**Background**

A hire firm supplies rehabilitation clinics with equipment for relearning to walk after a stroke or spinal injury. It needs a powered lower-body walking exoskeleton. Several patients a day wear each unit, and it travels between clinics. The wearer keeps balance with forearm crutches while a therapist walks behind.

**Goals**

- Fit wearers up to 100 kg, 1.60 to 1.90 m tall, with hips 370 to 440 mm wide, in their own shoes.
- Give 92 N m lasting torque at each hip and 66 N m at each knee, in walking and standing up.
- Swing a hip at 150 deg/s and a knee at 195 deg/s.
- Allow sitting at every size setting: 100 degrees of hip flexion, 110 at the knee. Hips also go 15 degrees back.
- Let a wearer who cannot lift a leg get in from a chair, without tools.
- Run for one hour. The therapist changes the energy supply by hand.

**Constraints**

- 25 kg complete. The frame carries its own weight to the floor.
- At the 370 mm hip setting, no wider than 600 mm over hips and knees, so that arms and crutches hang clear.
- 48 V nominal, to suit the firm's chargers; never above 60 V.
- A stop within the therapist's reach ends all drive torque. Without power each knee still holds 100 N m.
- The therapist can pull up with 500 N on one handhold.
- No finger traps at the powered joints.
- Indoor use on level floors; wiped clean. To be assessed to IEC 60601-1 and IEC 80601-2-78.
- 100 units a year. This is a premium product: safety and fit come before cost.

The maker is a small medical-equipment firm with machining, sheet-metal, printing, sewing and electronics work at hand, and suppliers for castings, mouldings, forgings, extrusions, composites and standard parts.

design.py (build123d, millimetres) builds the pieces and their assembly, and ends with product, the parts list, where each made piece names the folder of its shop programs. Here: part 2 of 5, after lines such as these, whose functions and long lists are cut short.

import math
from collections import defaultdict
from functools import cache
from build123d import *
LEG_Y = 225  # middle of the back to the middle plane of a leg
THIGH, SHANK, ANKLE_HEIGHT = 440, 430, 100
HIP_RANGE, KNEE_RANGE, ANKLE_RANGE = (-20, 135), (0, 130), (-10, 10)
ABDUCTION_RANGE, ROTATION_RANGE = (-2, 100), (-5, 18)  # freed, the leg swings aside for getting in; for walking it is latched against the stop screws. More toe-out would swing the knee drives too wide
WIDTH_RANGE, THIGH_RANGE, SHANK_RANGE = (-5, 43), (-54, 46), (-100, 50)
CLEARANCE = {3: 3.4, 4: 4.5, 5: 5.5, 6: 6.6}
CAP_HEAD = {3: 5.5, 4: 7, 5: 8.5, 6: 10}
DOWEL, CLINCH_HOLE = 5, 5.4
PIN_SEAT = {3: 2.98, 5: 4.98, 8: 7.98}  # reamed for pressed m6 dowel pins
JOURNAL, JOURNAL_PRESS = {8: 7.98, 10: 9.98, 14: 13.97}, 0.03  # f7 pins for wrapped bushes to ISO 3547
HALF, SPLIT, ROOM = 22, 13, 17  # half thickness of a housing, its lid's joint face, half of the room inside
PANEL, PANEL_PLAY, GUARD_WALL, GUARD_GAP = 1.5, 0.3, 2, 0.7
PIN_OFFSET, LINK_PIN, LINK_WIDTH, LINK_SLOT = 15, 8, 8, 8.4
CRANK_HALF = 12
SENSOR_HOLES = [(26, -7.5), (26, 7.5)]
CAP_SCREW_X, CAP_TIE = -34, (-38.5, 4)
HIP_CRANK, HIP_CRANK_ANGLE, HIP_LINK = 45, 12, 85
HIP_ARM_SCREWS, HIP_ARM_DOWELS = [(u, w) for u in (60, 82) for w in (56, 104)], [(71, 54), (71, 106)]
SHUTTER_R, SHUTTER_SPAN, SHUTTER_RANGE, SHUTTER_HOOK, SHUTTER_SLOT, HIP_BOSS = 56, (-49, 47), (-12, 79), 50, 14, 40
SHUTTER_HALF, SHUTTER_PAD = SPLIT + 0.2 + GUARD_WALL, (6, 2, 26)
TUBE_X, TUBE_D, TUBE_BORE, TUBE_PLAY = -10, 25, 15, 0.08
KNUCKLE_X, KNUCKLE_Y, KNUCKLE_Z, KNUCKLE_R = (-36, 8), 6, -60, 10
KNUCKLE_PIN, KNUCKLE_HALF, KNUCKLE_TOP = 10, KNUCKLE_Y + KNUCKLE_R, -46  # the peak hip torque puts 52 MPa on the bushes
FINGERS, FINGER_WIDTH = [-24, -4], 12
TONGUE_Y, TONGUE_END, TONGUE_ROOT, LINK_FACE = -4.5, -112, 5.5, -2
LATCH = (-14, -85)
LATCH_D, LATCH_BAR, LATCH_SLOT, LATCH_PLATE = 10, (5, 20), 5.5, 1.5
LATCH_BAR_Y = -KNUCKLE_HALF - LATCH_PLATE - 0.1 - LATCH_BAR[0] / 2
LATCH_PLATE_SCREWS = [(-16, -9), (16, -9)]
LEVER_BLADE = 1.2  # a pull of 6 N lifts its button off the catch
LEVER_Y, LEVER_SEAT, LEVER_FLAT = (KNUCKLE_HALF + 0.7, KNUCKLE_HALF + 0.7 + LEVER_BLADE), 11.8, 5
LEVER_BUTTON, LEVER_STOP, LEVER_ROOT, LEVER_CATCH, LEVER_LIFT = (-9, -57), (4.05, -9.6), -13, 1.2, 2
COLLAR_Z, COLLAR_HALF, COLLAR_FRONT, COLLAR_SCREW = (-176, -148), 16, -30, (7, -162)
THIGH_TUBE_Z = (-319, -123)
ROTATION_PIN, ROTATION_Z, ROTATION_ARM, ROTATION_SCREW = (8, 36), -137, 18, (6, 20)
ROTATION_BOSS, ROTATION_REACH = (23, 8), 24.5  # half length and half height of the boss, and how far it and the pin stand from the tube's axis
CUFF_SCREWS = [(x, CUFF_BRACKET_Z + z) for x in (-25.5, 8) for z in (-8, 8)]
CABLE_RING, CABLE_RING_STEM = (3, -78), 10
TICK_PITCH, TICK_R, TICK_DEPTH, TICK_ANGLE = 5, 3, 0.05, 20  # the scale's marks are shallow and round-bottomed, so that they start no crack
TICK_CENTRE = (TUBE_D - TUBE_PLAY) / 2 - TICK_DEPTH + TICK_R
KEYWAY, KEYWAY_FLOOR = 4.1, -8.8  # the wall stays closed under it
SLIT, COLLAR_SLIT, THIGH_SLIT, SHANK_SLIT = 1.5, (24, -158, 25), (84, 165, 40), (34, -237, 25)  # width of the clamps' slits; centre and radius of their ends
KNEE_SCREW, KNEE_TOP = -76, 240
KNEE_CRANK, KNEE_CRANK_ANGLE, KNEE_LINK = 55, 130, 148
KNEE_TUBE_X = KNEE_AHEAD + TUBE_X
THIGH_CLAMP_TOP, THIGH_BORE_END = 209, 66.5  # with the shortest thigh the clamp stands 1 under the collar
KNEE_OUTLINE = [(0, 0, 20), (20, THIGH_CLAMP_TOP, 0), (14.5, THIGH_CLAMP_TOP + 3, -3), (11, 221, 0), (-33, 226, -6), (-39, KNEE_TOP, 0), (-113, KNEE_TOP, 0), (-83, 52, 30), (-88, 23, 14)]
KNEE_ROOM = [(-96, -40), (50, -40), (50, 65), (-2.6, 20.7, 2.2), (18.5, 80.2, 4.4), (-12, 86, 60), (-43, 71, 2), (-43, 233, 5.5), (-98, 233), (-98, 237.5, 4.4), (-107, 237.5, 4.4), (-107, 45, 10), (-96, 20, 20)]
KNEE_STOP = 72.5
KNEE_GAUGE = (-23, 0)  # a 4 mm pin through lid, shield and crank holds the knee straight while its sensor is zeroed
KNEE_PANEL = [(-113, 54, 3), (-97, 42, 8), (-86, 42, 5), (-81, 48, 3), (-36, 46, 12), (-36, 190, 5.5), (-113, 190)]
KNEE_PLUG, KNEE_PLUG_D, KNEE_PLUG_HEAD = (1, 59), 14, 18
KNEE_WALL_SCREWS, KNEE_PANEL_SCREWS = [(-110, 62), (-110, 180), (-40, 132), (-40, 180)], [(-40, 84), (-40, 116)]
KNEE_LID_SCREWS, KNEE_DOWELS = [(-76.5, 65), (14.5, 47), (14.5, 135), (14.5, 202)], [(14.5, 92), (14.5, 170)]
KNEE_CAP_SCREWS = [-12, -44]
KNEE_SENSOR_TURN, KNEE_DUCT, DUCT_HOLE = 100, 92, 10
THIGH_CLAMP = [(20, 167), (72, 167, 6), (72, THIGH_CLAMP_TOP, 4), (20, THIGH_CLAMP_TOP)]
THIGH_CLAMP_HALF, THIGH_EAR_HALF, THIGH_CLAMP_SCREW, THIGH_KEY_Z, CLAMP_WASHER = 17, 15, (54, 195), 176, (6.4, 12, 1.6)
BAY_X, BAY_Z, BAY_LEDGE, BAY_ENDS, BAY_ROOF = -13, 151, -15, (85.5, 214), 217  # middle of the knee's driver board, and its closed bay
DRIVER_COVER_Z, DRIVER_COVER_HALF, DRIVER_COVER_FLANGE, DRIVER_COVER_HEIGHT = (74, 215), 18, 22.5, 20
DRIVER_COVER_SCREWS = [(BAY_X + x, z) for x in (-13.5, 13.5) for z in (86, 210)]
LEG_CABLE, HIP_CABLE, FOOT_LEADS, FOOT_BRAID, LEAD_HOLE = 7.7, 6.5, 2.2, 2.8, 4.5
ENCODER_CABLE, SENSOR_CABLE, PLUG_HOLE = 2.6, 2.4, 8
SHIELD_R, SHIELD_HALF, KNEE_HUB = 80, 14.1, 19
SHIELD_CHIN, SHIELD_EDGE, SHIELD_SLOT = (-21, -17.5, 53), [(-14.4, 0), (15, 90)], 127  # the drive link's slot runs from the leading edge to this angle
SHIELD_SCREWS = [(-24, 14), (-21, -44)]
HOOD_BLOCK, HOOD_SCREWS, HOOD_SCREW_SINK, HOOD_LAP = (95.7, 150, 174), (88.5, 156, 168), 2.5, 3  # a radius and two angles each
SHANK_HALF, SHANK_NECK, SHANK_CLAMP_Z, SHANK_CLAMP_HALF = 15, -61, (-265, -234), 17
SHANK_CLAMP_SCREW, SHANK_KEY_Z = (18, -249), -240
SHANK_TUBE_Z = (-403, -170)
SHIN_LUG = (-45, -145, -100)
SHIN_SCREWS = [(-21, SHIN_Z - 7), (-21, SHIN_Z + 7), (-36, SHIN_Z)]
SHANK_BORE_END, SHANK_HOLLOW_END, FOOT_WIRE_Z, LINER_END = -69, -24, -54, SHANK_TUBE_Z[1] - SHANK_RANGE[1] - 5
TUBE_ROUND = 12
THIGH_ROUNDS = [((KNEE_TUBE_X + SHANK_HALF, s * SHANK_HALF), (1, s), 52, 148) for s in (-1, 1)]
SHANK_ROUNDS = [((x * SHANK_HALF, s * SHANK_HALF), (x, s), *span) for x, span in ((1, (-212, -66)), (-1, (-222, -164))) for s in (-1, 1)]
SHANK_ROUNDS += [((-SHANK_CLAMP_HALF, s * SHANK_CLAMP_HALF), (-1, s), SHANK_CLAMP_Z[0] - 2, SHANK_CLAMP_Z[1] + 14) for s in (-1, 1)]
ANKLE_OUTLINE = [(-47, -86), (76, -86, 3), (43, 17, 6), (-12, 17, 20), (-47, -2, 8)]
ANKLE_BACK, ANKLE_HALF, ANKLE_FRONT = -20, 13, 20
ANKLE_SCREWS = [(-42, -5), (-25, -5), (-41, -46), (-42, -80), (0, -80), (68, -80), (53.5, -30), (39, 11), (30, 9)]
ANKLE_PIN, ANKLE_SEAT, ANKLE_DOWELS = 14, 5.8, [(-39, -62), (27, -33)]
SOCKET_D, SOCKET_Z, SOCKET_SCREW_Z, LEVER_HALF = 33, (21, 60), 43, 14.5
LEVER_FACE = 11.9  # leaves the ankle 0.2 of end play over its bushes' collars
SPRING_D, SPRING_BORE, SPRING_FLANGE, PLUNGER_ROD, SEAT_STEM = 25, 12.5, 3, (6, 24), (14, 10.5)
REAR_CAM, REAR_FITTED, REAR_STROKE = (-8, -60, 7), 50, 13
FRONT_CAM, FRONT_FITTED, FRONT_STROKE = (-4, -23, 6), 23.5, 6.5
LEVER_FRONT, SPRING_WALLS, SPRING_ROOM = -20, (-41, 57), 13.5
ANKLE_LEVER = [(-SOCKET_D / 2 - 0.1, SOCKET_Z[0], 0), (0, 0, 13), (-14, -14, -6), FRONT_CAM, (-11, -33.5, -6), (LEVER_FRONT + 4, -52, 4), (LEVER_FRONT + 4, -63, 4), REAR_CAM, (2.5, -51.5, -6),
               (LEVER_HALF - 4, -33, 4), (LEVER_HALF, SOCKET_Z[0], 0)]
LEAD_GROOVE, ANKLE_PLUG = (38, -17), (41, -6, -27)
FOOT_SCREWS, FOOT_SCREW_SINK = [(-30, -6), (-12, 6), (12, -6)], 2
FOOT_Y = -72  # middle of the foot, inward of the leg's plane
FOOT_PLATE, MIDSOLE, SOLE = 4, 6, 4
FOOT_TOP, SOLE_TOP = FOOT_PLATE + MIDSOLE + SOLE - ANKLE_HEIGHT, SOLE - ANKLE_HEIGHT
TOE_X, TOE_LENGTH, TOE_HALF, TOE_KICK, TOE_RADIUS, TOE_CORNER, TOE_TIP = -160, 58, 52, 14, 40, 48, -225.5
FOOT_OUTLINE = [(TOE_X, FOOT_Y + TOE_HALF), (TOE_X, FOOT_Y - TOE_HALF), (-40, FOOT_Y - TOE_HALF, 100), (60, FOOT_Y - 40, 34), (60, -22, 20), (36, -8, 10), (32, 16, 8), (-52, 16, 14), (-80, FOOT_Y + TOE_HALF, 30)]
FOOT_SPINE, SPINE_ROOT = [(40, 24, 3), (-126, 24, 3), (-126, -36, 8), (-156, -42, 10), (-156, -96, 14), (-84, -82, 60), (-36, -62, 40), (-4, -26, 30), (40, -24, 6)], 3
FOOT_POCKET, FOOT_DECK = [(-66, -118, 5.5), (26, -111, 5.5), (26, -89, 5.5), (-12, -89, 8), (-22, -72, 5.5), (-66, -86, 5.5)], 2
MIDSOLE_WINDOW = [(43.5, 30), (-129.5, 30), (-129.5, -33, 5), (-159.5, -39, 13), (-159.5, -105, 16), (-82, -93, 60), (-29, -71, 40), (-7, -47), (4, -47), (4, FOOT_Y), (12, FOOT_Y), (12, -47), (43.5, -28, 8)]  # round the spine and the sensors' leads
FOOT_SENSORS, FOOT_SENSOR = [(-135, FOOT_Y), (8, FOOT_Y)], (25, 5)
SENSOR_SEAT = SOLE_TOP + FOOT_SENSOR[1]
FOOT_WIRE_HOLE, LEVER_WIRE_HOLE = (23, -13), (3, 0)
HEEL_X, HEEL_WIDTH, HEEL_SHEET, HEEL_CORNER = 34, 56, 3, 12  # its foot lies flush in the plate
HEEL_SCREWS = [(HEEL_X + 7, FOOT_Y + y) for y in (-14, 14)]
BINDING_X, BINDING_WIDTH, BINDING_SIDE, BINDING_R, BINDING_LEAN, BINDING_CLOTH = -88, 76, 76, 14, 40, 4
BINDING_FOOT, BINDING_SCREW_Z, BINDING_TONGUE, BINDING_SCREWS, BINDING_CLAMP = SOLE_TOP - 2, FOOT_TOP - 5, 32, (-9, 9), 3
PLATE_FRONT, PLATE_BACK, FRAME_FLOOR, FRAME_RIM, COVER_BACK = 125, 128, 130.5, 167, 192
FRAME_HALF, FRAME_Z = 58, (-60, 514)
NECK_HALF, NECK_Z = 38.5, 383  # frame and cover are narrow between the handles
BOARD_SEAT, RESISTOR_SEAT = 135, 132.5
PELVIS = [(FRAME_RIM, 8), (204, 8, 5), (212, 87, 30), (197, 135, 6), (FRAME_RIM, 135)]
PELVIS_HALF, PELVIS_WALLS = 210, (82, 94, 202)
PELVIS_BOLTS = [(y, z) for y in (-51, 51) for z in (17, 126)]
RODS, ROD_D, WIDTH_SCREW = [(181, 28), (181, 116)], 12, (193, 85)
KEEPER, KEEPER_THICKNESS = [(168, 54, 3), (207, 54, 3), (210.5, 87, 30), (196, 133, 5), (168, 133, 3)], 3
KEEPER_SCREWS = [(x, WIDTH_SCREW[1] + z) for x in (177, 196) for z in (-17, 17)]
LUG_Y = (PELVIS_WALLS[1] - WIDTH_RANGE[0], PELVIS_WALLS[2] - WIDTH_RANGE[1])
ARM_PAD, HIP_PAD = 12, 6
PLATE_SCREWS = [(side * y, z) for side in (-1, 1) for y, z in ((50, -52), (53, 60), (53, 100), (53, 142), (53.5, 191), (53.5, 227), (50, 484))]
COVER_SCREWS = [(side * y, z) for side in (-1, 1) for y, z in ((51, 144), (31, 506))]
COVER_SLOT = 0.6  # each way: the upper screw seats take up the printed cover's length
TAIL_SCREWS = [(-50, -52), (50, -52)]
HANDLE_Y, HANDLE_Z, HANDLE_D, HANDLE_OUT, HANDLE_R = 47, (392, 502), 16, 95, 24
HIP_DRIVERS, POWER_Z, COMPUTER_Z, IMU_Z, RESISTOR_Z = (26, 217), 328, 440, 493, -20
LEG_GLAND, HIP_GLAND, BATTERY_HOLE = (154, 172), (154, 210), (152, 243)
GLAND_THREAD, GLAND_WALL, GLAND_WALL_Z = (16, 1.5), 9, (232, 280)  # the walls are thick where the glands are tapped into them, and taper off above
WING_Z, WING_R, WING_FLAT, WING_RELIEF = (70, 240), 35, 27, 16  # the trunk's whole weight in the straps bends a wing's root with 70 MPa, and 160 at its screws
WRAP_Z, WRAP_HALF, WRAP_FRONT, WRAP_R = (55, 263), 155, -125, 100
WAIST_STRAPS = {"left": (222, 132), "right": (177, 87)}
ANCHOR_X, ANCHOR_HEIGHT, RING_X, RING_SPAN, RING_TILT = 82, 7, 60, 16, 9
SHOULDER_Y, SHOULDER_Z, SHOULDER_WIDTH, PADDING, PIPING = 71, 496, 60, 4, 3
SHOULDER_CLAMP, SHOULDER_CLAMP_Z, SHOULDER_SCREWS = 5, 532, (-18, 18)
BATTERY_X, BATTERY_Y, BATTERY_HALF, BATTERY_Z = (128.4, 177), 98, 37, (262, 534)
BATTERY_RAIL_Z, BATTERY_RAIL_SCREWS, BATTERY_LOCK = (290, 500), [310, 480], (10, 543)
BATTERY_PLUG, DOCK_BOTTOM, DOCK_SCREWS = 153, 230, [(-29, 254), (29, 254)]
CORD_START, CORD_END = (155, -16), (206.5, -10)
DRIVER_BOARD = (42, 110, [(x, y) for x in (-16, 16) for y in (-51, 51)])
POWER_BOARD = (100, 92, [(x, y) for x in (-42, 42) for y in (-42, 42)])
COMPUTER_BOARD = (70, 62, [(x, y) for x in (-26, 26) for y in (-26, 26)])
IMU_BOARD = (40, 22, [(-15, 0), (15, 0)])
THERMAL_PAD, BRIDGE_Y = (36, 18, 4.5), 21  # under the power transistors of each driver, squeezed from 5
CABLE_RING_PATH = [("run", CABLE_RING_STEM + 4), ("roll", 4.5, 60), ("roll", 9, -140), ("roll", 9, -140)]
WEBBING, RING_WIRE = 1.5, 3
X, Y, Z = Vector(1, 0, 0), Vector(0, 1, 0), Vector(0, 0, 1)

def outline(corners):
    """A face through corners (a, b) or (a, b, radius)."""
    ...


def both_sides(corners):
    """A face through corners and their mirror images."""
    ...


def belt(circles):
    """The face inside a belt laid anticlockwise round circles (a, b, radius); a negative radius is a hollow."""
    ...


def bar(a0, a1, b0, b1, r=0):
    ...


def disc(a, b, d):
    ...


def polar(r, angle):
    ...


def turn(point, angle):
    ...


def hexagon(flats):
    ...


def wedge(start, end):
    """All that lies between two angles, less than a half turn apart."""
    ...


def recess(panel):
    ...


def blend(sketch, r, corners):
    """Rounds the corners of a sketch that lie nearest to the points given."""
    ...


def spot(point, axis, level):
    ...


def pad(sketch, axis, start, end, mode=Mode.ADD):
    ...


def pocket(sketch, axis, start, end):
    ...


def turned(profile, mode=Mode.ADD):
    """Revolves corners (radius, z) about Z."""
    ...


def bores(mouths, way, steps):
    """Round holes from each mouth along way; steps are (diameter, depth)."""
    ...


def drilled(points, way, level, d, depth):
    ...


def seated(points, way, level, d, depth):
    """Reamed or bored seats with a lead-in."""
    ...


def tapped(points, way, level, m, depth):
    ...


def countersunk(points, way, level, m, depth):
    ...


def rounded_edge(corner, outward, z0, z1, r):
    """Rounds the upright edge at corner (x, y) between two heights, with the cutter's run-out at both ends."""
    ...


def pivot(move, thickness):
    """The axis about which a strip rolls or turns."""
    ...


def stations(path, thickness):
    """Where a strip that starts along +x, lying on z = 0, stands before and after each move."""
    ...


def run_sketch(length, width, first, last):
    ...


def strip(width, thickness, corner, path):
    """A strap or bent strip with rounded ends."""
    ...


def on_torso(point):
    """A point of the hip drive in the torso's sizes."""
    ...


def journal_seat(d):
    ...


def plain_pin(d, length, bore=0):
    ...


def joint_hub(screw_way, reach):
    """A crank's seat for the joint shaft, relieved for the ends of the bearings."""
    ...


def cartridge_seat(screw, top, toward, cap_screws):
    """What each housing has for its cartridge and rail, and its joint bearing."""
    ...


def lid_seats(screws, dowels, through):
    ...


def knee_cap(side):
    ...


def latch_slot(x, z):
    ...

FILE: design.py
def make_hip_shutter():
    with BuildPart() as shutter:
        (start, end), outer, inside, slot, eye = SHUTTER_SPAN, 2 * (SHUTTER_R + GUARD_WALL), SHUTTER_HALF - GUARD_WALL, LINK_SLOT / 2 + 0.3, LINK_PIN + 0.6
        pad((disc(0, 0, outer) & wedge(start, end)) + disc(0, 0, HIP_BOSS + 6), Y, -SHUTTER_HALF, SHUTTER_HALF)
        pocket(disc(0, 0, 2 * SHUTTER_HOOK) + (disc(0, 0, 2 * SHUTTER_R) & wedge(start + 3, end + 3)), Y, -inside, inside)
        pocket(wedge(SHUTTER_SLOT, end + 3), Y, -slot, slot)
        way_for_crank_pin = (disc(0, 0, 2 * HIP_CRANK + eye) - disc(0, 0, 2 * HIP_CRANK - eye)) & wedge(SHUTTER_SLOT, end + 3)
        for hole in (disc(0, 0, HIP_BOSS + 0.4), way_for_crank_pin):
            pocket(hole, Y, -SHUTTER_HALF, SHUTTER_HALF)
    return shutter.part


def make_knuckle_pin():
    return plain_pin(JOURNAL[KNUCKLE_PIN], KNUCKLE_X[1] - KNUCKLE_X[0] - 1)


def make_latch_plate():  # the latch bar bears on it; a thinner one presets the leg further out
    return flat_piece(bar(-20.5, 20.5, -13, 17, 3) - latch_slot(0, 0) - [disc(*p, CLEARANCE[3]) for p in LATCH_PLATE_SCREWS], LATCH_PLATE)


# ---- Thigh
def by_latch(point):
    return LATCH[0] + point[0], LATCH[1] + point[1]


def make_upper_thigh_link_r():
    with BuildPart() as link:
        (front, rear), (bottom, top), shoulder = KNUCKLE_X, COLLAR_Z, KNUCKLE_Z - KNUCKLE_R - 2
        pad(outline([(front, shoulder), (front, -108, 30), (-27, -130, 30), (-27, top), (-12, top), (-12, top - 1), (11, top - 1), (11, top), (6, top, 3.3), (6, -130, 30), (rear, -108, 30), (rear, shoulder)]), Y, -COLLAR_HALF, KNUCKLE_HALF)
        pocket(bar(-50, 20, TONGUE_END - 4, 0), Y, -COLLAR_HALF, LINK_FACE)
        finger = belt([(KNUCKLE_Y, KNUCKLE_Z, KNUCKLE_R), (LINK_FACE, shoulder, 0), (KNUCKLE_HALF, shoulder, 0)])
        for x in FINGERS:
            pad(finger, X, x - FINGER_WIDTH / 2, x + FINGER_WIDTH / 2)
        pad(outline([(COLLAR_FRONT, -COLLAR_HALF), (15, -COLLAR_HALF, 3), (15, COLLAR_HALF, 3), (-27, COLLAR_HALF, 14), (-27, LINK_FACE), (COLLAR_FRONT, LINK_FACE)]), Z, bottom, top)
        (along, up), slot = ROTATION_BOSS, ROTATION_PIN[0] / 2 + 0.05
        boss = [(-ROTATION_REACH, ROTATION_Z + up), (-ROTATION_REACH, ROTATION_Z - up), (-COLLAR_HALF, ROTATION_Z - up), (-COLLAR_HALF, top), (ROTATION_REACH - 2 * ROTATION_ARM, top), (ROTATION_REACH - 2 * ROTATION_ARM, ROTATION_Z + up)]
        pad(outline(boss), X, TUBE_X - along, TUBE_X + along)
        pad(bar(COLLAR_FRONT, TUBE_X, top, TONGUE_END - 6), Y, -COLLAR_HALF, LINK_FACE)
        seated([(KNUCKLE_Y, KNUCKLE_Z)], X, FINGERS[0] - FINGER_WIDTH / 2, KNUCKLE_PIN + 2, FINGERS[1] - FINGERS[0] + FINGER_WIDTH)
        seated([(TUBE_X, 0)], Z, bottom, TUBE_D, THIGH_TUBE_Z[1] - bottom)
        swing = polar(ROTATION_REACH, (ROTATION_RANGE[1] - ROTATION_RANGE[0]) / 2)[1] + slot
        pocket(bar(TUBE_X - swing, TUBE_X + swing, ROTATION_Z - slot, ROTATION_Z + slot, 3.3), Y, -ROTATION_REACH, -4)  # the cross pin hangs the leg in this slot
        for out in (X, -X):
            drilled([(-ROTATION_ARM, ROTATION_Z)], -out, TUBE_X + out.X * along, ROTATION_SCREW[0], along - swing + 2)
        clamp_slit(*COLLAR_SLIT, -50)
        drilled([(0, top + 5)], -X, 8, 5.5, 7)  # ends the slit without a notch
        clamp_hole(COLLAR_SCREW, COLLAR_HALF, 5)
        drilled([LATCH], -Y, KNUCKLE_HALF, LATCH_D, KNUCKLE_HALF - LINK_FACE)
        drilled([by_latch(LEVER_STOP), by_latch(LEVER_BUTTON)], -Y, KNUCKLE_HALF, PIN_SEAT[3], 8)
        tapped(CUFF_SCREWS, Y, -COLLAR_HALF, 5, 11.5)
        drilled([CABLE_RING], X, front, RING_WIRE + 0.1, CABLE_RING_STEM + 0.5)
    return link.part


def clamp_slit(x, z, r, run):
    pocket(bar(x - r, x + r, min(z, z + run) - r, max(z, z + run) + r, r), Y, -SLIT / 2, SLIT / 2)


def clamp_hole(point, half, m, washer=0):
    """Counterbore and clearance outside the slit, thread inside it."""
    seat = max(CAP_HEAD[m], washer) + 1
    bores([spot(point, Y, half)], -Y, [(seat, 0), (seat, m), (CLEARANCE[m], m), (CLEARANCE[m], half), (m, half), (m, 2 * half)])


def make_release_lever():
    """A spring blade: its button sits over a catch pin, and must be lifted before it can turn."""
    with BuildPart() as lever:
        x, y = LEVER_BUTTON
        stem = outline([(-2.5, 0), (-2.5, -24, 20), (x + 1, y + 16, 20), (x + 1, y), (x + 6, y), (x + 6, y + 15, 15), (2.5, -25, 25), (2.5, 0)])
        heel = outline([(-3, 3), (2, 3), (2, LEVER_STOP[0] + 1.55), (10.5, LEVER_STOP[0] + 1.55), (10.5, 9, 1), (-3, 9, 3)])  # meets the stop pin when the latch is open
        pad(disc(0, 0, 17) + stem + heel + disc(x, y, 16), Z, 0, LEVER_BLADE)
        pocket(disc(0, 0, LEVER_SEAT + 0.2) & bar(-LEVER_FLAT - 0.1, 7, -7, 7), Z, 0, LEVER_BLADE)
        pocket(disc(x, y, 3.4), Z, 0, LEVER_BLADE)
    return lever.part


def make_latch_pin():
    with BuildPart() as pin:
        r, tip, groove, seat, (low, head) = LATCH_D / 2 - 0.03, LATCH_BAR_Y - 7.5, LINK_FACE - 1.05, LEVER_SEAT / 2, LEVER_Y
        turned([(0, tip), (r - 1, tip), (r, tip + 1), (r, groove), (4, groove), (4, LINK_FACE), (r, LINK_FACE), (r, low + 0.2), (seat, low + 0.2), (seat, head),
                (7.5, head), (7.5, head + 1.5), (7, head + 2), (0, head + 2)])
        pocket(bar(-7, 7, low - 5, head), X, -7, -LEVER_FLAT)  # flat that the lever turns it by
        drilled([(0, LATCH_BAR_Y)], X, -6, PIN_SEAT[LATCH_BAR[0]], 12)
    return pin.part


def make_cable_ring():
    with BuildPart() as ring:
        wire(RING_WIRE, CABLE_RING_PATH)
    return ring.part


def rotation_pin_way():
    """The cross pin points straight inward in the middle of its range."""
    return Vector(*polar(1, 270 + sum(ROTATION_RANGE) / 2))


def tick_path(z):
    """Where the lowest point of a ball runs along one mark of the scale."""
    return [Vector(*polar(TICK_CENTRE, 90 + angle), z) - Y * TICK_R for angle in range(-TICK_ANGLE // 2, TICK_ANGLE // 2 + 1, 5)]


def sliding_tube(ends, keyway, ticks):
    """A tube with a closed keyway on the inner side and a scale on the outer."""
    with BuildPart() as tube:
        (bottom, top), r = ends, (TUBE_D - TUBE_PLAY) / 2
        turned([(TUBE_BORE / 2, bottom), (r - 0.6, bottom), (r, bottom + 0.6), (r, top - 0.6), (r - 0.6, top), (TUBE_BORE / 2, top)])
        pocket(bar(-KEYWAY / 2, KEYWAY / 2, keyway[0] - KEYWAY / 2, keyway[1] + KEYWAY / 2, KEYWAY / 2), Y, -r - 1, KEYWAY_FLOOR)
        marks = [Rot(0, 0, 90 - TICK_ANGLE / 2) * (Plane.XZ * disc(TICK_CENTRE, z, 2 * TICK_R)) for z in ticks]
        revolve(marks, Axis.Z, TICK_ANGLE, mode=Mode.SUBTRACT)
    return tube.part


def thigh_ticks():
    return [THIGH_CLAMP_TOP - THIGH - z for z in range(THIGH_RANGE[0] + TICK_PITCH, THIGH_RANGE[1] + 1, TICK_PITCH)]


def shank_ticks():
    return [SHANK_CLAMP_Z[0] + z for z in range(SHANK_RANGE[0], SHANK_RANGE[1] + 1, TICK_PITCH)]


def make_thigh_tube_r():
    with BuildPart() as tube:
        key, out, seat = THIGH_KEY_Z - THIGH, rotation_pin_way(), PIN_SEAT[ROTATION_PIN[0]]
        add(sliding_tube(THIGH_TUBE_Z, (key - THIGH_RANGE[1], key - THIGH_RANGE[0]), thigh_ticks()))
        bores([out * (TUBE_D / 2) + Z * ROTATION_Z], -out, [(seat, 0), (seat, TUBE_D)])
    return tube.part


def make_shank_tube():
    with BuildPart() as tube:
        add(sliding_tube(SHANK_TUBE_Z, [SHANK_KEY_Z + z for z in SHANK_RANGE], shank_ticks()))
        drilled([(0, SOCKET_SCREW_Z - SHANK)], Y, -TUBE_D / 2, 3.1, 6)
    return tube.part


# ---- Knee
def knee_room():
    return outline(KNEE_ROOM) - bar(-83, -70, 58, KNEE_STOP, 1)


def driver_holes():
    return [(BAY_X + x, BAY_Z + z) for x, z in DRIVER_BOARD[2]]


def make_knee_housing_r():
    with BuildPart() as housing:
        rear = KNEE_TUBE_X + SHANK_HALF
        pad(belt(KNEE_OUTLINE), Y, -HALF, SPLIT)
        pad(outline([(20, 41), (rear, 66, 2), (rear, 167, 6), (60, 167), (60, 170), (20, 170)]), Y, -SHANK_HALF, SHANK_HALF)
        pad(outline(THIGH_CLAMP), Y, -THIGH_CLAMP_HALF, THIGH_CLAMP_HALF)
        for corner, outward, start, end in THIGH_ROUNDS:
            rounded_edge(corner, outward, start, end, TUBE_ROUND)
        pocket(knee_room(), Y, -SPLIT, SPLIT)
        pocket(knee_room() - disc(0, 0, 38), Y, -ROOM, -SPLIT)
        pocket(bar(-101, -45, 80, 224, 8) + outline([(-72, 24, 6), (-24, 8, 6), (-22, 58, 6), (-64, 58, 6)]), Y, -20, -ROOM)
        pocket(outline([(-18, 34, 5), (-1, 34, 5), (15, 76, 6), (-18, 76, 6)]), Y, -19.5, -ROOM)  # lightening pocket
        for start, end in ((-THIGH_CLAMP_HALF, -THIGH_EAR_HALF), (THIGH_EAR_HALF, THIGH_CLAMP_HALF)):
            pocket(bar(KNEE_TUBE_X + 12, 80, 160, 230), Y, start, end)
        ear = outline([(50, 170, 3), (69, 170, 3), (69, THIGH_CLAMP_TOP - 3, 3), (61, THIGH_CLAMP_TOP - 3, 3), (61, 187, 6), (50, 187, 3)])
        pocket(ear, Y, -THIGH_EAR_HALF, -3.5)  # lightening pocket
        pocket(bar(BAY_X - 23, BAY_X + 23, *BAY_ENDS, 5.5), Y, BAY_LEDGE, SPLIT)  # bay for the motor driver
        pocket(bar(BAY_X - 23, BAY_X + 23, BAY_Z - 47, BAY_Z + 47, 5.5) + bar(BAY_X - 12, BAY_X + 12, *BAY_ENDS, 5.5), Y, BAY_LEDGE - THERMAL_PAD[2], BAY_LEDGE)
        pocket(outline([(BAY_X - 23, 200), (6, 200), (6, BAY_ROOF, 4.4), (BAY_X - 23, BAY_ROOF, 4.4)]), Y, BAY_LEDGE, SPLIT)
        for low, high in ((100, 127), (143, 162), (178, 194)):
            pocket(bar(0, 17.5, low, high, 5.5), Y, BAY_LEDGE, SPLIT)
        pocket(outline([(-50, 60), (-31, 60), (-31, 90), (-36, 112), (-50, 126)]), Y, -6, SPLIT)  # room for the drive link
        pocket(bar(-45, -28, 199, 214), Y, -7, SPLIT)  # way for the leads
        cartridge_seat(KNEE_SCREW, KNEE_TOP, 1, KNEE_CAP_SCREWS)
        seated([(KNEE_TUBE_X, 0)], -Z, THIGH_CLAMP_TOP, TUBE_D, THIGH_CLAMP_TOP - THIGH_BORE_END)
        clamp_slit(*THIGH_SLIT, 100)
        clamp_hole(THIGH_CLAMP_SCREW, THIGH_EAR_HALF, 6, CLAMP_WASHER[1])
        drilled([(KNEE_TUBE_X, THIGH_KEY_Z)], Y, -THIGH_CLAMP_HALF, 4, 8)
        tapped(KNEE_WALL_SCREWS, -Y, SPLIT, 3, 8)
        tapped(KNEE_LID_SCREWS, -Y, SPLIT, 4, 10)
        seated(KNEE_DOWELS, -Y, SPLIT, PIN_SEAT[DOWEL], 7.5)
        drilled(driver_holes(), Y, -HALF, 3, HALF + BAY_LEDGE)
        drilled([turn(p, KNEE_SENSOR_TURN) for p in SENSOR_HOLES], Y, -HALF, 3, HALF - ROOM)
        drilled([polar(KNEE_DUCT, KNEE_SENSOR_TURN)], Y, -HALF, DUCT_HOLE, 4)
        bores([spot(p, Y, -HALF) for p in hood_screws()], Y, [(6.2, 0), (6.2, HOOD_SCREW_SINK), (3.2, HOOD_SCREW_SINK), (3.2, HALF - ROOM)])
    return housing.part


def knee_lid_screws():
    return [(p, HALF - PANEL * (p[0] < 0)) for p in KNEE_LID_SCREWS]


def make_knee_lid_r():
    with BuildPart() as lid:
        pad(belt(KNEE_OUTLINE) & bar(-120, 19.8, -30, 250), Y, SPLIT, HALF)
        pocket(knee_room() - disc(0, 0, 38), Y, SPLIT, ROOM)
        pocket(recess(outline([(-125, 63), *KNEE_PANEL[1:-1], (-125, KNEE_PANEL[-1][1])])), Y, HALF - PANEL, HALF)
        pocket(bar(-102, -48, 80, 178, 10), Y, SPLIT, HALF)  # service window
        pocket(bar(-102, -46, 194, 230, 6) + outline([(-76, 24, 6), (-24, 6, 6), (-20, 26, 6), (-3, 28, 5), (14, 74, 6), (-31, 74, 6), (-31, 42, 8), (-78, 42, 6)]), Y, SPLIT, 19.5)
        across, along = (size / 2 + 0.4 for size in DRIVER_BOARD[:2])
        pocket(bar(BAY_X - across, BAY_X + across, BAY_Z - along, BAY_Z + along, 3.3), Y, SPLIT, HALF)  # the driver comes out through this window
        lid_seats(knee_lid_screws(), KNEE_DOWELS, KNEE_WALL_SCREWS + [(KNEE_SCREW + CAP_SCREW_X, KNEE_TOP + z) for z in KNEE_CAP_SCREWS])
        drilled(DRIVER_COVER_SCREWS + KNEE_PANEL_SCREWS, Y, SPLIT, 3, HALF - SPLIT)
        drilled([KNEE_PLUG], Y, ROOM, KNEE_PLUG_D, HALF - ROOM)
        bores([spot(KNEE_GAUGE, Y, HALF)], -Y, [(7, 0), (4.1, 1.45), (4.1, HALF - ROOM)])
    return lid.part


def make_knee_side_cover():
    with BuildPart() as cover:
        pad(outline(KNEE_PANEL), Z, 0, PANEL)
        drilled(KNEE_WALL_SCREWS + KNEE_PANEL_SCREWS, Z, 0, CLEARANCE[3], PANEL)
    return cover.part


def make_outer_knee_cap_r():
    return knee_cap(1)


def make_inner_knee_cap_r():
    return knee_cap(-1)


def make_driver_cover():
    with BuildPart() as cover:
        (bottom, top), half, height = DRIVER_COVER_Z, DRIVER_COVER_HALF, DRIVER_COVER_HEIGHT
        pad(outline([(-half, 0), (half, 0), (half, height, 15), (-half, height, 15)]), Z, bottom, top)
        fillet([e for e in cover.edges().filter_by(Plane.XY) if e.center().Y > 1], 3)
        pad(bar(-DRIVER_COVER_FLANGE, DRIVER_COVER_FLANGE, bottom, top, 3), Y, 0, 2)
        pocket(outline([(2 - half, 0), (half - 2, 0), (half - 2, height - 2, 13), (2 - half, height - 2, 13)]), Z, bottom + 16, top - 14)
        pocket(belt([(0, LEG_CABLE / 2, LEG_CABLE / 2), (-LEG_CABLE / 2, -1, 0), (LEG_CABLE / 2, -1, 0)]), Z, bottom, bottom + 16)  # clamps the leg cable on the lid
        screws = [(x - BAY_X, z) for x, z in DRIVER_COVER_SCREWS]
        drilled(screws, Y, 0, CLEARANCE[3], height)
        drilled(screws, Y, 5, 6.4, height)
    return cover.part


def knee_crank_pin():
    return polar(KNEE_CRANK, KNEE_CRANK_ANGLE)


def make_shank_link_r():
    with BuildPart() as link:
        h, (bottom, clamp), (lug, lug_bottom, lug_top) = SHANK_HALF, SHANK_CLAMP_Z, SHIN_LUG
        crank, collar, (screw_x, screw_z) = belt([(0, 0, KNEE_HUB), (*knee_crank_pin(), 10), (*KNEE_GAUGE, 7)]), SHANK_CLAMP_HALF, SHIELD_SCREWS[1]
        stem = outline([(-h, 0), (-h, screw_z + 12, 6), (screw_x - 5, screw_z + 4, 4), (screw_x - 5, screw_z - 4, 4), (-h, screw_z - 12, 6), (-h, lug_top, 6), (lug, lug_top, 6), (lug, lug_bottom, 6), (-h, lug_bottom, 6),
                        (-h, clamp + 3, 5), (-collar, clamp), (-collar, bottom), (26, bottom, 4), (26, clamp - 4, 4), (h, clamp + 6, 6), (h, 0)])
        pad(blend(crank + stem, 6, [(-h, -13), (h, -12)]), Y, -collar, collar)
        for s in (-1, 1):
            pocket(bar(-60, 30, clamp, 70), Y, s * h, s * collar)
            pocket(bar(-60, 30, SHANK_NECK, 70), Y, s * CRANK_HALF, s * h)
        for corner, outward, start, end in SHANK_ROUNDS:
            rounded_edge(corner, outward, start, end, TUBE_ROUND)
        pocket(bar(-60, 30, -LINK_SLOT / 2, LINK_SLOT / 2), Z, KNEE_HUB + 3, 60)
        pocket(bar(lug - 10, -h, lug_bottom - 10, lug_top + 10), Y, 2, h)
        joint_hub(X, KNEE_HUB)
        seated([knee_crank_pin()], -Y, CRANK_HALF, journal_seat(LINK_PIN), 2 * CRANK_HALF)
        drilled([KNEE_GAUGE], -Y, CRANK_HALF, 4.1, 5)
        seated([(0, 0)], Z, bottom, TUBE_D, SHANK_BORE_END - bottom)
        bores([Z * SHANK_BORE_END], Z, [(TUBE_D, 0), (18, 2), (18, SHANK_HOLLOW_END - SHANK_BORE_END)])
        drilled([(0, FOOT_WIRE_Z)], Y, -CRANK_HALF, PLUG_HOLE, 6)
        clamp_slit(*SHANK_SLIT, -60)
        clamp_hole(SHANK_CLAMP_SCREW, collar, 5)
        drilled([(0, SHANK_KEY_Z)], Y, -collar, 4, 8)
        tapped(SHIN_SCREWS, Y, -h, 5, 12)
        tapped(SHIELD_SCREWS, Y, -CRANK_HALF, 3, 11)
    return link.part


def shield_sketch(inset):
    (x0, z0), (x1, z1), (a, b, r), back = *SHIELD_EDGE, SHIELD_CHIN, -SHANK_HALF - 0.2 + inset
    rim = belt([(0, 0, SHIELD_R - inset), (a, b, r - inset)]) & outline([(back, -90), (back, -10), (x0 - inset, z0), (x1 - inset, z1), (-90, z1), (-90, -90)])
    return blend(rim, 4 - inset, [(x1, z1)])


def make_knee_shield_r():
    with BuildPart() as shield:
        inside, slot = SHIELD_HALF - GUARD_WALL, LINK_SLOT / 2 + 0.3
        pad(shield_sketch(0), Y, -SHIELD_HALF, SHIELD_HALF)
        pocket(shield_sketch(GUARD_WALL), Y, -inside, inside)
        pocket(disc(0, 0, 2 * (KNEE_HUB + GUARD_GAP)), Y, -SHIELD_HALF, SHIELD_HALF)
        pocket(belt([(0, 0, KNEE_HUB + 0.3), (*knee_crank_pin(), 10.3)]), Y, -inside, inside)
        pocket(wedge(60, SHIELD_SLOT), Y, -slot, slot)
        drilled([knee_crank_pin()], -Y, SHIELD_HALF, LINK_PIN + 0.4, GUARD_WALL)
        drilled([KNEE_GAUGE], -Y, SHIELD_HALF, 4.3, GUARD_WALL)
        countersunk(SHIELD_SCREWS, Y, -SHIELD_HALF, 3, GUARD_WALL)
    return shield.part


def hood_screws():
    return [polar(HOOD_SCREWS[0], a) for a in HOOD_SCREWS[1:]]


def make_knee_hood():
    """Still laps the shield's leading edge when the knee is fully bent."""
    with BuildPart() as hood:
        r, half, (block, top, lip) = SHIELD_R + GUARD_GAP, SHIELD_HALF + GUARD_GAP, HOOD_BLOCK
        span = outline([(0, 0), polar(120, top), polar(120, 180), *(turn(p, KNEE_RANGE[1] + HOOD_LAP) for p in SHIELD_EDGE[::-1])])
        flare = outline([(0, 0), polar(120, top), polar(120, lip), polar(block, lip), (*polar(r + 5, lip + 2), 8), polar(r, lip + 20)])
        pad((disc(0, 0, 2 * (r + GUARD_WALL)) + (disc(0, 0, 2 * block) & flare)) & span, Y, -half - GUARD_WALL, half + GUARD_WALL)
        pocket(disc(0, 0, 2 * r), Y, -half, half)
        pocket(disc(0, 0, 2 * (KNEE_HUB + GUARD_GAP)) + (disc(0, 0, 2 * r) & wedge(top - 10, lip - 6)), Y, -ROOM, ROOM)
        pocket((disc(0, 0, 2 * (block - GUARD_WALL)) - disc(0, 0, 2 * (r + GUARD_WALL))) & wedge(top - 10, lip - 2), Y, -9, 9)
        drilled(hood_screws(), Y, -ROOM, 2.3, 2 * ROOM)
    return hood.part


def make_shank_liner():  # takes the foot's leads past the end of the sliding tube
    with BuildPart() as liner:
        top, r, hole = FOOT_WIRE_Z - 4, TUBE_BORE / 2 - 0.3, LEAD_HOLE / 2
        turned([(r - 1.1, top), (r - 1.1, LINER_END + 7), (hole, LINER_END + 3), (hole, LINER_END), (r - 0.8, LINER_END), (r, LINER_END + 0.8), (r, top - 11), (8.9, top - 11), (8.9, top - 0.5), (8.4, top)])
    return liner.part

# ---- Ankle and foot
def make_ankle_lever_r():
    """At its full width down to the forward stop."""
    with BuildPart() as lever:
        pad(belt(ANKLE_LEVER), Y, -LEVER_FACE, LEVER_FACE)
        pad(disc(0, 0, SOCKET_D), Z, *SOCKET_Z)
        pocket(bar(-4.5, 4.5, 11, SOCKET_Z[0] - 1, 3.3), X, -1.5, LEVER_HALF)  # way for the shank cord and its plug
        seated([(0, 0)], -Z, SOCKET_Z[1], TUBE_D, SOCKET_Z[1] - SHANK - SHANK_TUBE_Z[0])
        drilled([LEVER_WIRE_HOLE], -Z, SOCKET_Z[1], PLUG_HOLE, SOCKET_Z[1] - 16)
        drilled([(0, SOCKET_SCREW_Z)], Y, -SOCKET_D / 2, 3, 6)
        drilled([(0, 0)], -Y, LEVER_FACE, ANKLE_PIN + 2, 2 * LEVER_FACE)
    return lever.part


def ankle_stop(flank, angle, z):
    """Where a straight flank of the lever crosses a height, at one end of the ankle's range."""
    c, s = polar(1, angle)
    return (flank - z * s) / c, z


def ankle_room():
    (front, rear), (back, forward) = SPRING_WALLS, ANKLE_RANGE
    (front_low, front_high), (low, high) = ((cam[1] - SPRING_ROOM, cam[1] + SPRING_ROOM) for cam in (FRONT_CAM, REAR_CAM))
    return outline([(-20, 30), (-20, front_high, 3), (front, front_high, 3.3), (front, front_low, 3.3), (*ankle_stop(LEVER_FRONT, back, front_low), 2), (*ankle_stop(LEVER_FRONT, back, low), 3.3),
                    (rear, low, 3.3), (rear, high, 3.3), (*ankle_stop(LEVER_HALF, forward, high), 2), (*ankle_stop(LEVER_HALF, forward, -20), 2),
                    (34, -20, 4), (34, -42, 3.3), (49, -42, 4.4), (49, -16, 6), (42, 4, 4.4), (26, 5, 3), (26, 12, 3.3), (20, 12), (20, 30)])


def make_ankle_housing_r():
    with BuildPart() as housing:
        (groove, floor), stem = LEAD_GROOVE, SEAT_STEM[0]
        pad(outline(ANKLE_OUTLINE), Y, ANKLE_BACK, ANKLE_HALF)
        pocket(ankle_room(), Y, -ANKLE_HALF, ANKLE_HALF)
        pocket(bar(18, SPRING_WALLS[1], -82, -52, 3.3), Y, floor, ANKLE_HALF)  # way for the foot's leads, behind the rear spring
        pocket(bar(groove - 4, groove + 4, -76, -34, 3.3), Y, floor, ANKLE_HALF)
        for sketch in (bar(-39, -18, -35, -12, 4.4), bar(-25, 14, -72, -22, 4.4)):  # lightening pockets
            pocket(sketch, Y, floor, -ANKLE_HALF)
        seated([(0, 0)], -Y, -ANKLE_HALF, journal_seat(ANKLE_PIN), ANKLE_SEAT)
        drilled([(0, FRONT_CAM[1])], X, ANKLE_OUTLINE[0][0], stem, 7)  # M14 x 1 for the spring seats
        bores([Vector(71, 0, REAR_CAM[1])], -X, [(stem + 1, 0), (stem + 1, 6), (stem, 6), (stem, 15)])
        tapped(ANKLE_SCREWS, -Y, ANKLE_HALF, 3, 8)
        seated(ANKLE_DOWELS, -Y, ANKLE_HALF, PIN_SEAT[DOWEL], 9)
        tapped(FOOT_SCREWS, Z, FOOT_TOP, 5, 9)
        drilled([FOOT_WIRE_HOLE], Z, FOOT_TOP, LEAD_HOLE, 8)
    return housing.part


def make_ankle_cover_r():
    with BuildPart() as cover:
        pad(outline(ANKLE_OUTLINE), Y, ANKLE_HALF, ANKLE_FRONT)
        hollow = outline([(-32, -75, 7), (64, -75, 7), (38, 5, 7), (15, 5, 7), (15, -14, 12), (-32, -14, 7)])
        pocket(hollow - disc(*ANKLE_DOWELS[1], 11), Y, ANKLE_HALF, ANKLE_FRONT - 2)
        seated([(0, 0)], Y, ANKLE_HALF, ANKLE_PIN, ANKLE_SEAT)
        seated(ANKLE_DOWELS, Y, ANKLE_HALF, DOWEL + 0.02, 4.4)
        countersunk(ANKLE_SCREWS, -Y, ANKLE_FRONT, 3, ANKLE_FRONT - ANKLE_HALF)
    return cover.part


def make_ankle_pin():
    return plain_pin(JOURNAL[ANKLE_PIN], 37, 8)


def make_spring_plunger():
    with BuildPart() as plunger:
        r, length, rim = PLUNGER_ROD[0] / 2 - 0.03, PLUNGER_ROD[1], SPRING_D / 2
        turned([(0, -length), (r - 0.3, -length), (r, 0.3 - length), (r, 0), (rim, 0), (rim, SPRING_FLANGE - 0.5), (rim - 0.5, SPRING_FLANGE), (0, SPRING_FLANGE)])
        tapped([(0, 0)], Z, -length, 4, 10)
    return plunger.part


def spring_seat(fitted, stroke):
    """Screws into the housing by an M14 x 1 stem. Its sleeve guides spring and plunger, and the plunger's screw stops in its bore."""
    with BuildPart() as seat:
        r, end, top, rod_r, shoulder = SEAT_STEM[0] / 2, -SEAT_STEM[1], fitted - stroke, PLUNGER_ROD[0] / 2, fitted - PLUNGER_ROD[1]
        turned([(4, end), (r - 0.7, end), (r, end + 0.7), (r, -SPRING_FLANGE - 1.5), (r - 0.8, -SPRING_FLANGE - 1.5), (r - 0.8, -SPRING_FLANGE), (SPRING_D / 2, -SPRING_FLANGE), (SPRING_D / 2, 0),
                (6, 0), (6, top - 1), (5, top), (rod_r, top), (rod_r, shoulder), (4, shoulder)])
        pocket(hexagon(8.1), Z, end, end + 5)
    return seat.part


def make_spring_seat():
    return spring_seat(REAR_FITTED, REAR_STROKE)


def make_toe_spring_seat():
    return spring_seat(FRONT_FITTED, FRONT_STROKE)


def cam_lift(cam, way, angle):
    """How far the lever, turned by an angle, has pushed a plunger that gives along way."""
    return max(0, way.X * (turn(cam, angle)[0] - cam[0]))


def toe_sketch():
    return outline([(0, -TOE_HALF), (TOE_LENGTH, -TOE_HALF, TOE_CORNER), (TOE_LENGTH, TOE_HALF, TOE_CORNER), (0, TOE_HALF)])


def toe_profile(depth):
    """Points (x, z) along the turned-up toe, at a depth under the tread."""
    kick = [Vector(TOE_X, FOOT_TOP + TOE_RADIUS) + polar(TOE_RADIUS + depth, 270 - angle) for angle in range(0, TOE_KICK + 1, 2)]
    return [(p.X, p.Y) for p in (*kick, kick[-1] + polar(TOE_LENGTH + 1, 180 - TOE_KICK))]


def foot_layer(top, thickness):
    """One layer of the foot: flat to the ball of the foot, then turned up."""
    with BuildPart() as layer:
        pad(outline(FOOT_OUTLINE), Z, top - thickness, top)
        kick = ("roll", TOE_RADIUS + FOOT_TOP - top, TOE_KICK)
        ball = Pos(TOE_X, FOOT_Y, top - thickness) * Rot(0, 0, 180)
        revolve(ball * (Plane.YZ * bar(-TOE_HALF, TOE_HALF, 0, thickness)), pivot(kick, thickness).located(ball), TOE_KICK)
        extrude(ball * stations([kick], thickness)[1] * toe_sketch(), amount=thickness)
    return layer.part


def binding_clamps():
    """The middle of each clamp along the foot, and the way out from its edge of the plate."""
    return [(BINDING_X, -Y), (BINDING_X - (BINDING_WIDTH - BINDING_TONGUE) / 2, Y)]


def foot_lugs(play=0):
    """Under the screws of the inner flap and of the heel cup."""
    inner, along, across = FOOT_Y - TOE_HALF, BINDING_TONGUE / 2 + play, HEEL_WIDTH / 2 + 3 + play
    return [bar(BINDING_X - along, BINDING_X + along, inner - 10, inner + 10 + play, 4), bar(HEEL_X - 3 - play, 90, FOOT_Y - across, FOOT_Y + across, HEEL_CORNER + 3)]


def make_footplate_r():
    with BuildPart() as kick:
        strip(2 * TOE_HALF + 4, FOOT_PLATE, 0, [("roll", TOE_RADIUS, TOE_KICK), ("run", TOE_LENGTH)])
    with BuildPart() as plate:
        under, (toe, heel), (hole_x, hole_y) = FOOT_TOP - FOOT_PLATE, FOOT_SENSORS, FOOT_WIRE_HOLE
        pad(bar(TOE_X, 70, -130, 30), Z, under, FOOT_TOP)
        pad(outline(FOOT_SPINE), Z, SOLE_TOP, under)
        fillet(plate.faces().filter_by(Plane.XY).sort_by(Axis.Z)[1].inner_wires()[0].edges(), SPINE_ROOT)
        for lug in foot_lugs():
            pad(lug, Z, SOLE_TOP, under)
        add(Pos(TOE_X, FOOT_Y, under) * Rot(0, 0, 180) * kick.part)
        pad(outline([(TOE_TIP, y, TOE_CORNER) for _, y in FOOT_OUTLINE[:2]] + FOOT_OUTLINE[2:]), Z, SOLE_TOP, 0, Mode.INTERSECT)
        pad(disc(*heel, FOOT_SENSOR[0]), Z, SENSOR_SEAT, under)
        pocket(disc(*toe, FOOT_SENSOR[0] + 2) + bar(toe[0] - 3.5, toe[0] + 3.5, FOOT_Y - 30, FOOT_Y), Z, SOLE_TOP, SENSOR_SEAT)
        pocket(bar(hole_x - 4.5, hole_x + 4.5, hole_y - 22, hole_y + 4.5, 4.4), Z, SOLE_TOP, SENSOR_SEAT)
        pocket(outline(FOOT_POCKET), Z, under, FOOT_TOP - FOOT_DECK)
        half = HEEL_WIDTH / 2 + 0.3
        pocket(bar(HEEL_X - 0.3, 90, FOOT_Y - half, FOOT_Y + half, HEEL_CORNER), Z, FOOT_TOP - HEEL_SHEET, FOOT_TOP)
        for point in FOOT_SCREWS:
            pocket(disc(*point, 13), Z, SOLE_TOP, SOLE_TOP + FOOT_SCREW_SINK)
        countersunk(FOOT_SCREWS, Z, SOLE_TOP + FOOT_SCREW_SINK, 5, FOOT_TOP - SOLE_TOP - FOOT_SCREW_SINK)
        drilled(HEEL_SCREWS, Z, SOLE_TOP, 4, FOOT_TOP - SOLE_TOP - HEEL_SHEET)
        drilled([FOOT_WIRE_HOLE], Z, SENSOR_SEAT, 7, FOOT_TOP - SENSOR_SEAT)
        for middle, out in binding_clamps():
            tapped([(middle + x, BINDING_SCREW_Z) for x in BINDING_SCREWS], -out, FOOT_Y + out.Y * TOE_HALF, 4, 6.5)
    return plate.part


def midsole_windows():
    return [outline(MIDSOLE_WINDOW), disc(*FOOT_SENSORS[1], FOOT_SENSOR[0] + 2), *foot_lugs(0.5)]


def make_midsole_r():
    with BuildPart() as midsole:
        add(foot_layer(FOOT_TOP - FOOT_PLATE, MIDSOLE))
        for window in midsole_windows():
            pocket(window, Z, SOLE_TOP, FOOT_TOP)
    return midsole.part


def make_sole_r():
    return foot_layer(SOLE - ANKLE_HEIGHT, SOLE)


# ---- Torso
def torso_board_holes():
    boards = [(DRIVER_BOARD, side * HIP_DRIVERS[0], HIP_DRIVERS[1]) for side in (-1, 1)] + [(POWER_BOARD, 0, POWER_Z), (COMPUTER_BOARD, 0, COMPUTER_Z), (IMU_BOARD, 0, IMU_Z)]
    return [(y + a, z + b) for board, y, z in boards for a, b in board[2]]


def handle_feet():
    return [(side * HANDLE_Y, z) for side in (-1, 1) for z in HANDLE_Z]


def resistor_holes():
    return [(-20, RESISTOR_Z - 10.5), (20, RESISTOR_Z + 10.5)]


def make_back_frame():
    with BuildPart() as frame:
        (bottom, top), inner, neck = FRAME_Z, FRAME_HALF - 3, NECK_HALF - 1
        pad(both_sides([(FRAME_HALF, bottom, 8), (FRAME_HALF, 403, 8), (neck + 3, 403, 9), (neck + 3, 477, 9), (FRAME_HALF, 477, 8), (FRAME_HALF, top, 8)]), X, PLATE_BACK, FRAME_RIM)
        side = [(44, bottom + 3, 5), (44, -46, 4), (inner, -46, 5)]
        thick = FRAME_HALF - GLAND_WALL
        for land, low, high in ((44, 10, 24), (thick, 55, 65), (thick, 95, 105)):  # lands for the screws
            side += [(inner, low, 4.4), (land, low, 1.5), (land, high, 1.5), (inner, high, 4.4)]
        side += [(inner, 119, 5), (44, 119, 4), (44, 146, 4), (thick, 152, 5), (thick, GLAND_WALL_Z[0], 20), (inner, GLAND_WALL_Z[1], 20)]
        side += [(inner, NECK_Z - 1.5, 5), (neck, NECK_Z - 1.5, 4), (neck, 501, 5), (26.5, 501, 3), (26.5, top - 4, 5)]
        pocket(both_sides(side), X, FRAME_FLOOR, FRAME_RIM)
        pocket(bar(-inner, inner, 45, 115, 4.4), X, PLATE_BACK + 14, FRAME_RIM)  # two pairs of lands are only as high as their threads
        pad(bar(-26, 26, RESISTOR_Z - 16, RESISTOR_Z + 16, 3), X, FRAME_FLOOR, RESISTOR_SEAT)
        for point in torso_board_holes():
            pad(disc(*point, 6), X, FRAME_FLOOR, BOARD_SEAT)
        y, z = HIP_DRIVERS[0] - DRIVER_BOARD[2][0][0], HIP_DRIVERS[1] + DRIVER_BOARD[2][0][1]
        web = bar(y, inner, z - 8, z + 8) - [bar(0, thick, z + s * 3, z + s * 20, 4.4) for s in (-1, 1)]  # from the lowest bosses to the thick walls
        for angle in (0, 180):
            pad(Rot(0, angle, 0) * web, X, FRAME_FLOOR, BOARD_SEAT)
        drilled(torso_board_holes() + resistor_holes(), X, PLATE_BACK, 3, BOARD_SEAT - PLATE_BACK)
        pocket(bar(-40, 40, 6, 134, 10), X, PLATE_BACK, FRAME_FLOOR)
        for points, m in ((PELVIS_BOLTS, 5), (handle_feet(), 6)):
            drilled(points, X, PLATE_BACK, CLEARANCE[m], 40)
            drilled(points, X, PLATE_BACK, CAP_HEAD[m] + 1, FRAME_RIM - 10 - PLATE_BACK)
        tapped(PLATE_SCREWS, X, PLATE_BACK, 4, 9)
        tapped(COVER_SCREWS + TAIL_SCREWS, -X, FRAME_RIM, 3, 8)
        for out in (Y, -Y):
            drilled([LEG_GLAND, HIP_GLAND], -out, out.Y * FRAME_HALF, GLAND_THREAD[0], GLAND_WALL)  # M16 x 1.5 cable glands
        drilled([BATTERY_HOLE], Y, -FRAME_HALF, 14, 2 * FRAME_HALF)
        drilled([CORD_START], -Z, top, 9, 4)
    return frame.part


def plate_sketch():
    """The flat middle of the back plate, between the wings."""
    root, (low, high) = WRAP_HALF - WING_R, WING_Z
    side = [(60, FRAME_Z[0] - 2, 14), (62, 28, 30), (root - 22, low, 45), (root, low), (root, high), (root - 10, high), (root - 10, high + 4), (134, high + 4, 4), (134, 520, 20), (104, 560, 14), (40, 572, 30)]
    sketch = both_sides(side)
    holes = [(p, 4.5) for p in PLATE_SCREWS] + [(p, 12) for p in handle_feet()]
    for s in (-1, 1):
        holes += [((s * BATTERY_Y, z), 4.5) for z in BATTERY_RAIL_SCREWS] + [((s * BATTERY_Y + y, z), 3.4) for y, z in DOCK_SCREWS]
        holes += [((s * (root - 10), high + WING_RELIEF / 2), WING_RELIEF)]
    for point, d in holes:
        sketch -= disc(*point, d)
    for half, low, high in ((40, -40, 130), (40, 154, 300), (36, 320, 470), (36, 528, 556)):  # the top one is the lifting eye
        sketch -= bar(-half, half, low, high, 12)
    for s in (-1, 1):  # lightening windows behind the batteries
        for y, half, low, high in ((75.5, 13.5, 274, 508), (117, 10, 274, 508)):
            sketch -= bar(s * y - half, s * y + half, low, high, 8)
    return sketch.face()


def shoulder_screws(side=1):
    return [(side * SHOULDER_Y + y, SHOULDER_CLAMP_Z) for y in SHOULDER_SCREWS]


def make_back_plate():
    with BuildPart() as plate:
        thickness, (low, high) = PLATE_BACK - PLATE_FRONT, WING_Z
        pad(plate_sketch(), X, PLATE_FRONT, PLATE_BACK)
        for s, hand in ((-1, "left"), (1, "right")):
            root = Plane((PLATE_BACK, s * (WRAP_HALF - WING_R), (low + high) / 2), x_dir=Y * s, z_dir=-X).location
            curve = ("roll", WING_R, 90)
            revolve(root * (Plane.YZ * bar((low - high) / 2, (high - low) / 2, 0, thickness)), pivot(curve, thickness).located(root), 90)
            extrude(root * stations([curve], thickness)[1] * run_sketch(WING_FLAT, high - low, 0, 8), amount=thickness)
            drilled([(ANCHOR_X, z) for z in WAIST_STRAPS[hand]], Y * s, s * WRAP_HALF, CLINCH_HOLE, thickness)
            drilled([(s * (BATTERY_Y + BATTERY_LOCK[0]), BATTERY_LOCK[1])], X, PLATE_FRONT, CLINCH_HOLE, thickness)
            countersunk(shoulder_screws(s), -X, PLATE_BACK, 4, thickness)  # flush, as the battery slides over them
    return plate.part


def make_pelvic_block():
    with BuildPart() as block:
        middle, inner, outer = PELVIS_WALLS
        pad(outline(PELVIS), Y, -PELVIS_HALF, PELVIS_HALF)
        rooms = [(-middle, middle), (inner, outer), (-outer, -inner)]
        for a, b in rooms:
            for low, high, floor in ((24, 119, 199.5), (24, 110, 202.3), (32, 104, 204.2), (50, 98, 206), (66, 91, 207.6)):
                pocket(bar(a, b, low, high, 6.5), X, FRAME_RIM, floor)
        for a, b in [(-44, 44), (58, middle), (-middle, -58)] + rooms[1:]:
            for high, floor in ((132, 195), (119, 199.5), (110, 201)):
                pocket(bar(a, b, 11, high, 6.5), X, FRAME_RIM, floor)
        pocket(bar(-inner - 14, inner + 14, 42, 102, 6.5), X, FRAME_RIM, 202.3)
        for s in (-1, 1):
            seated(RODS, Y * -s, s * PELVIS_HALF, ROD_D, PELVIS_HALF - middle)
            drilled([WIDTH_SCREW], Y * -s, s * PELVIS_HALF, 8.2, PELVIS_HALF - outer)
            drilled([WIDTH_SCREW], Y * -s, s * PELVIS_HALF, 17, 3)
            drilled(KEEPER_SCREWS, Y * -s, s * PELVIS_HALF, 4, PELVIS_HALF - outer)
            drilled([(s * (middle + inner) / 2, z) for _, z in RODS], X, FRAME_RIM, 6, 12)
        tapped(PELVIS_BOLTS, X, FRAME_RIM, 5, 12)
    return block.part


def make_width_screw():
    with BuildPart() as screw:
        turned([(0, -68), (3.2, -68), (4, -67.2), (4, -10.5), (3.1, -10.5), (3.1, -8), (4, -8), (4, 0), (8.3, 0), (8.3, 2.9), (6, 2.9), (6, 7.4), (5.4, 8), (2.5, 8), (2.5, 3), (0, 3)])  # M8
        pocket(hexagon(5.1), Z, 4, 8)
    return screw.part


def make_width_keeper():
    """The end plate of the pelvic block, which shuts the width screw's collar in."""
    with BuildPart() as keeper:
        pad(outline(KEEPER), Z, 0, KEEPER_THICKNESS)
        for points, d in (([WIDTH_SCREW], 12.5), (RODS[1:], 8), (KEEPER_SCREWS, CLEARANCE[4])):
            drilled(points, Z, 0, d, KEEPER_THICKNESS)
    return keeper.part


def make_hip_arm_r():
    with BuildPart() as arm:
        face, back = LEG_Y - HALF, FRAME_RIM - 1
        foot = [(*on_torso((53, 113)), 6), (*on_torso((53, 47)), 6), (*on_torso((92, 47)), 20), (146, 18, 30), (back, 18, 2), (back, 126, 2), (161.5, 126, 2), (*on_torso((114, 113)), 8)]
        pad(outline(foot), Y, face - ARM_PAD, face)
        pad(outline([(153, 18), (back, 18, 2), (back, 126, 2), (161.5, 126, 2), (153, 100, 6)]), Y, LUG_Y[0], face - ARM_PAD)
        (x, low), (_, high), (screw_x, screw_z) = *RODS, WIDTH_SCREW
        lugs = [(back - 2.5, low - 10), (x + 10, low - 10, 9), (x + 10, low + 10, 9), (back, low + 10, 8.5), (back, screw_z - 8, 8.5), (screw_x + 8, screw_z - 8, 7), (screw_x + 8, screw_z + 8, 7),
                (x + 10, screw_z + 14, 8.5), (x + 10, high + 10, 9), (back - 2.5, high + 10)]
        pad(outline(lugs), Y, *LUG_Y)
        pocket(bar(LUG_Y[0] + 13, LUG_Y[1] - 21, 0, 140), X, back, 220)
        seated(RODS, Y, LUG_Y[0], ROD_D + 0.06, LUG_Y[1] - LUG_Y[0])
        bores([spot(WIDTH_SCREW, Y, LUG_Y[1])], -Y, [(15, 0), (15, 4), (8, 4), (8, 21)])
        drilled([WIDTH_SCREW], Y, LUG_Y[0], 9, 13)
        drilled([on_torso(p) for p in HIP_ARM_SCREWS], -Y, face, 5, ARM_PAD)
        seated([on_torso(p) for p in HIP_ARM_DOWELS], -Y, face, PIN_SEAT[DOWEL], 8.2)
        pocket(bar(LUG_Y[0] + 6, face - ARM_PAD - 8, 26, 98, 8), X, 153, 161)
        pocket(outline([(*on_torso(p), 6) for p in ((58, 65), (102, 65), (102, 95), (58, 95))]), Y, face - 8, face)
    return arm.part


def hood_sketch(low, high, inset):
    half, neck, r = FRAME_HALF - inset, NECK_HALF - inset, 8 - inset
    top = [(half, NECK_Z - inset, r), (neck, NECK_Z - inset, 6 + inset), (neck, high - inset, r)] if high > NECK_Z else [(half, high - inset, r)]
    return both_sides([(half, low + inset, r), *top])


def hood_over_frame(low, high, screws, slots=()):
    """A printed cover on the back frame's rim, with sunk screw seats."""
    with BuildPart() as hood:
        pad(hood_sketch(low, high, 0), X, FRAME_RIM, COVER_BACK)
        fillet(hood.edges().group_by(Axis.X)[-1], 6)
        pocket(hood_sketch(low, high, 2.5), X, FRAME_RIM, COVER_BACK - 5)
        pocket(hood_sketch(low, high, 5), X, FRAME_RIM, COVER_BACK - 2.5)
        for point in screws:
            pad(disc(*point, 10), X, FRAME_RIM, COVER_BACK - 2)
        drilled(screws, X, FRAME_RIM, CLEARANCE[3], 4)
        drilled(screws, X, FRAME_RIM + 3, 6.4, 30)
        for y, z in slots:
            boss, hole, seat = (belt([(y, z - COVER_SLOT, d / 2), (y, z + COVER_SLOT, d / 2)]) for d in (10, CLEARANCE[3], 6.4))
            pad(boss, X, FRAME_RIM, COVER_BACK - 2)
            pocket(hole, X, FRAME_RIM, FRAME_RIM + 3)
            pocket(seat, X, FRAME_RIM + 3, COVER_BACK)
    return hood.part
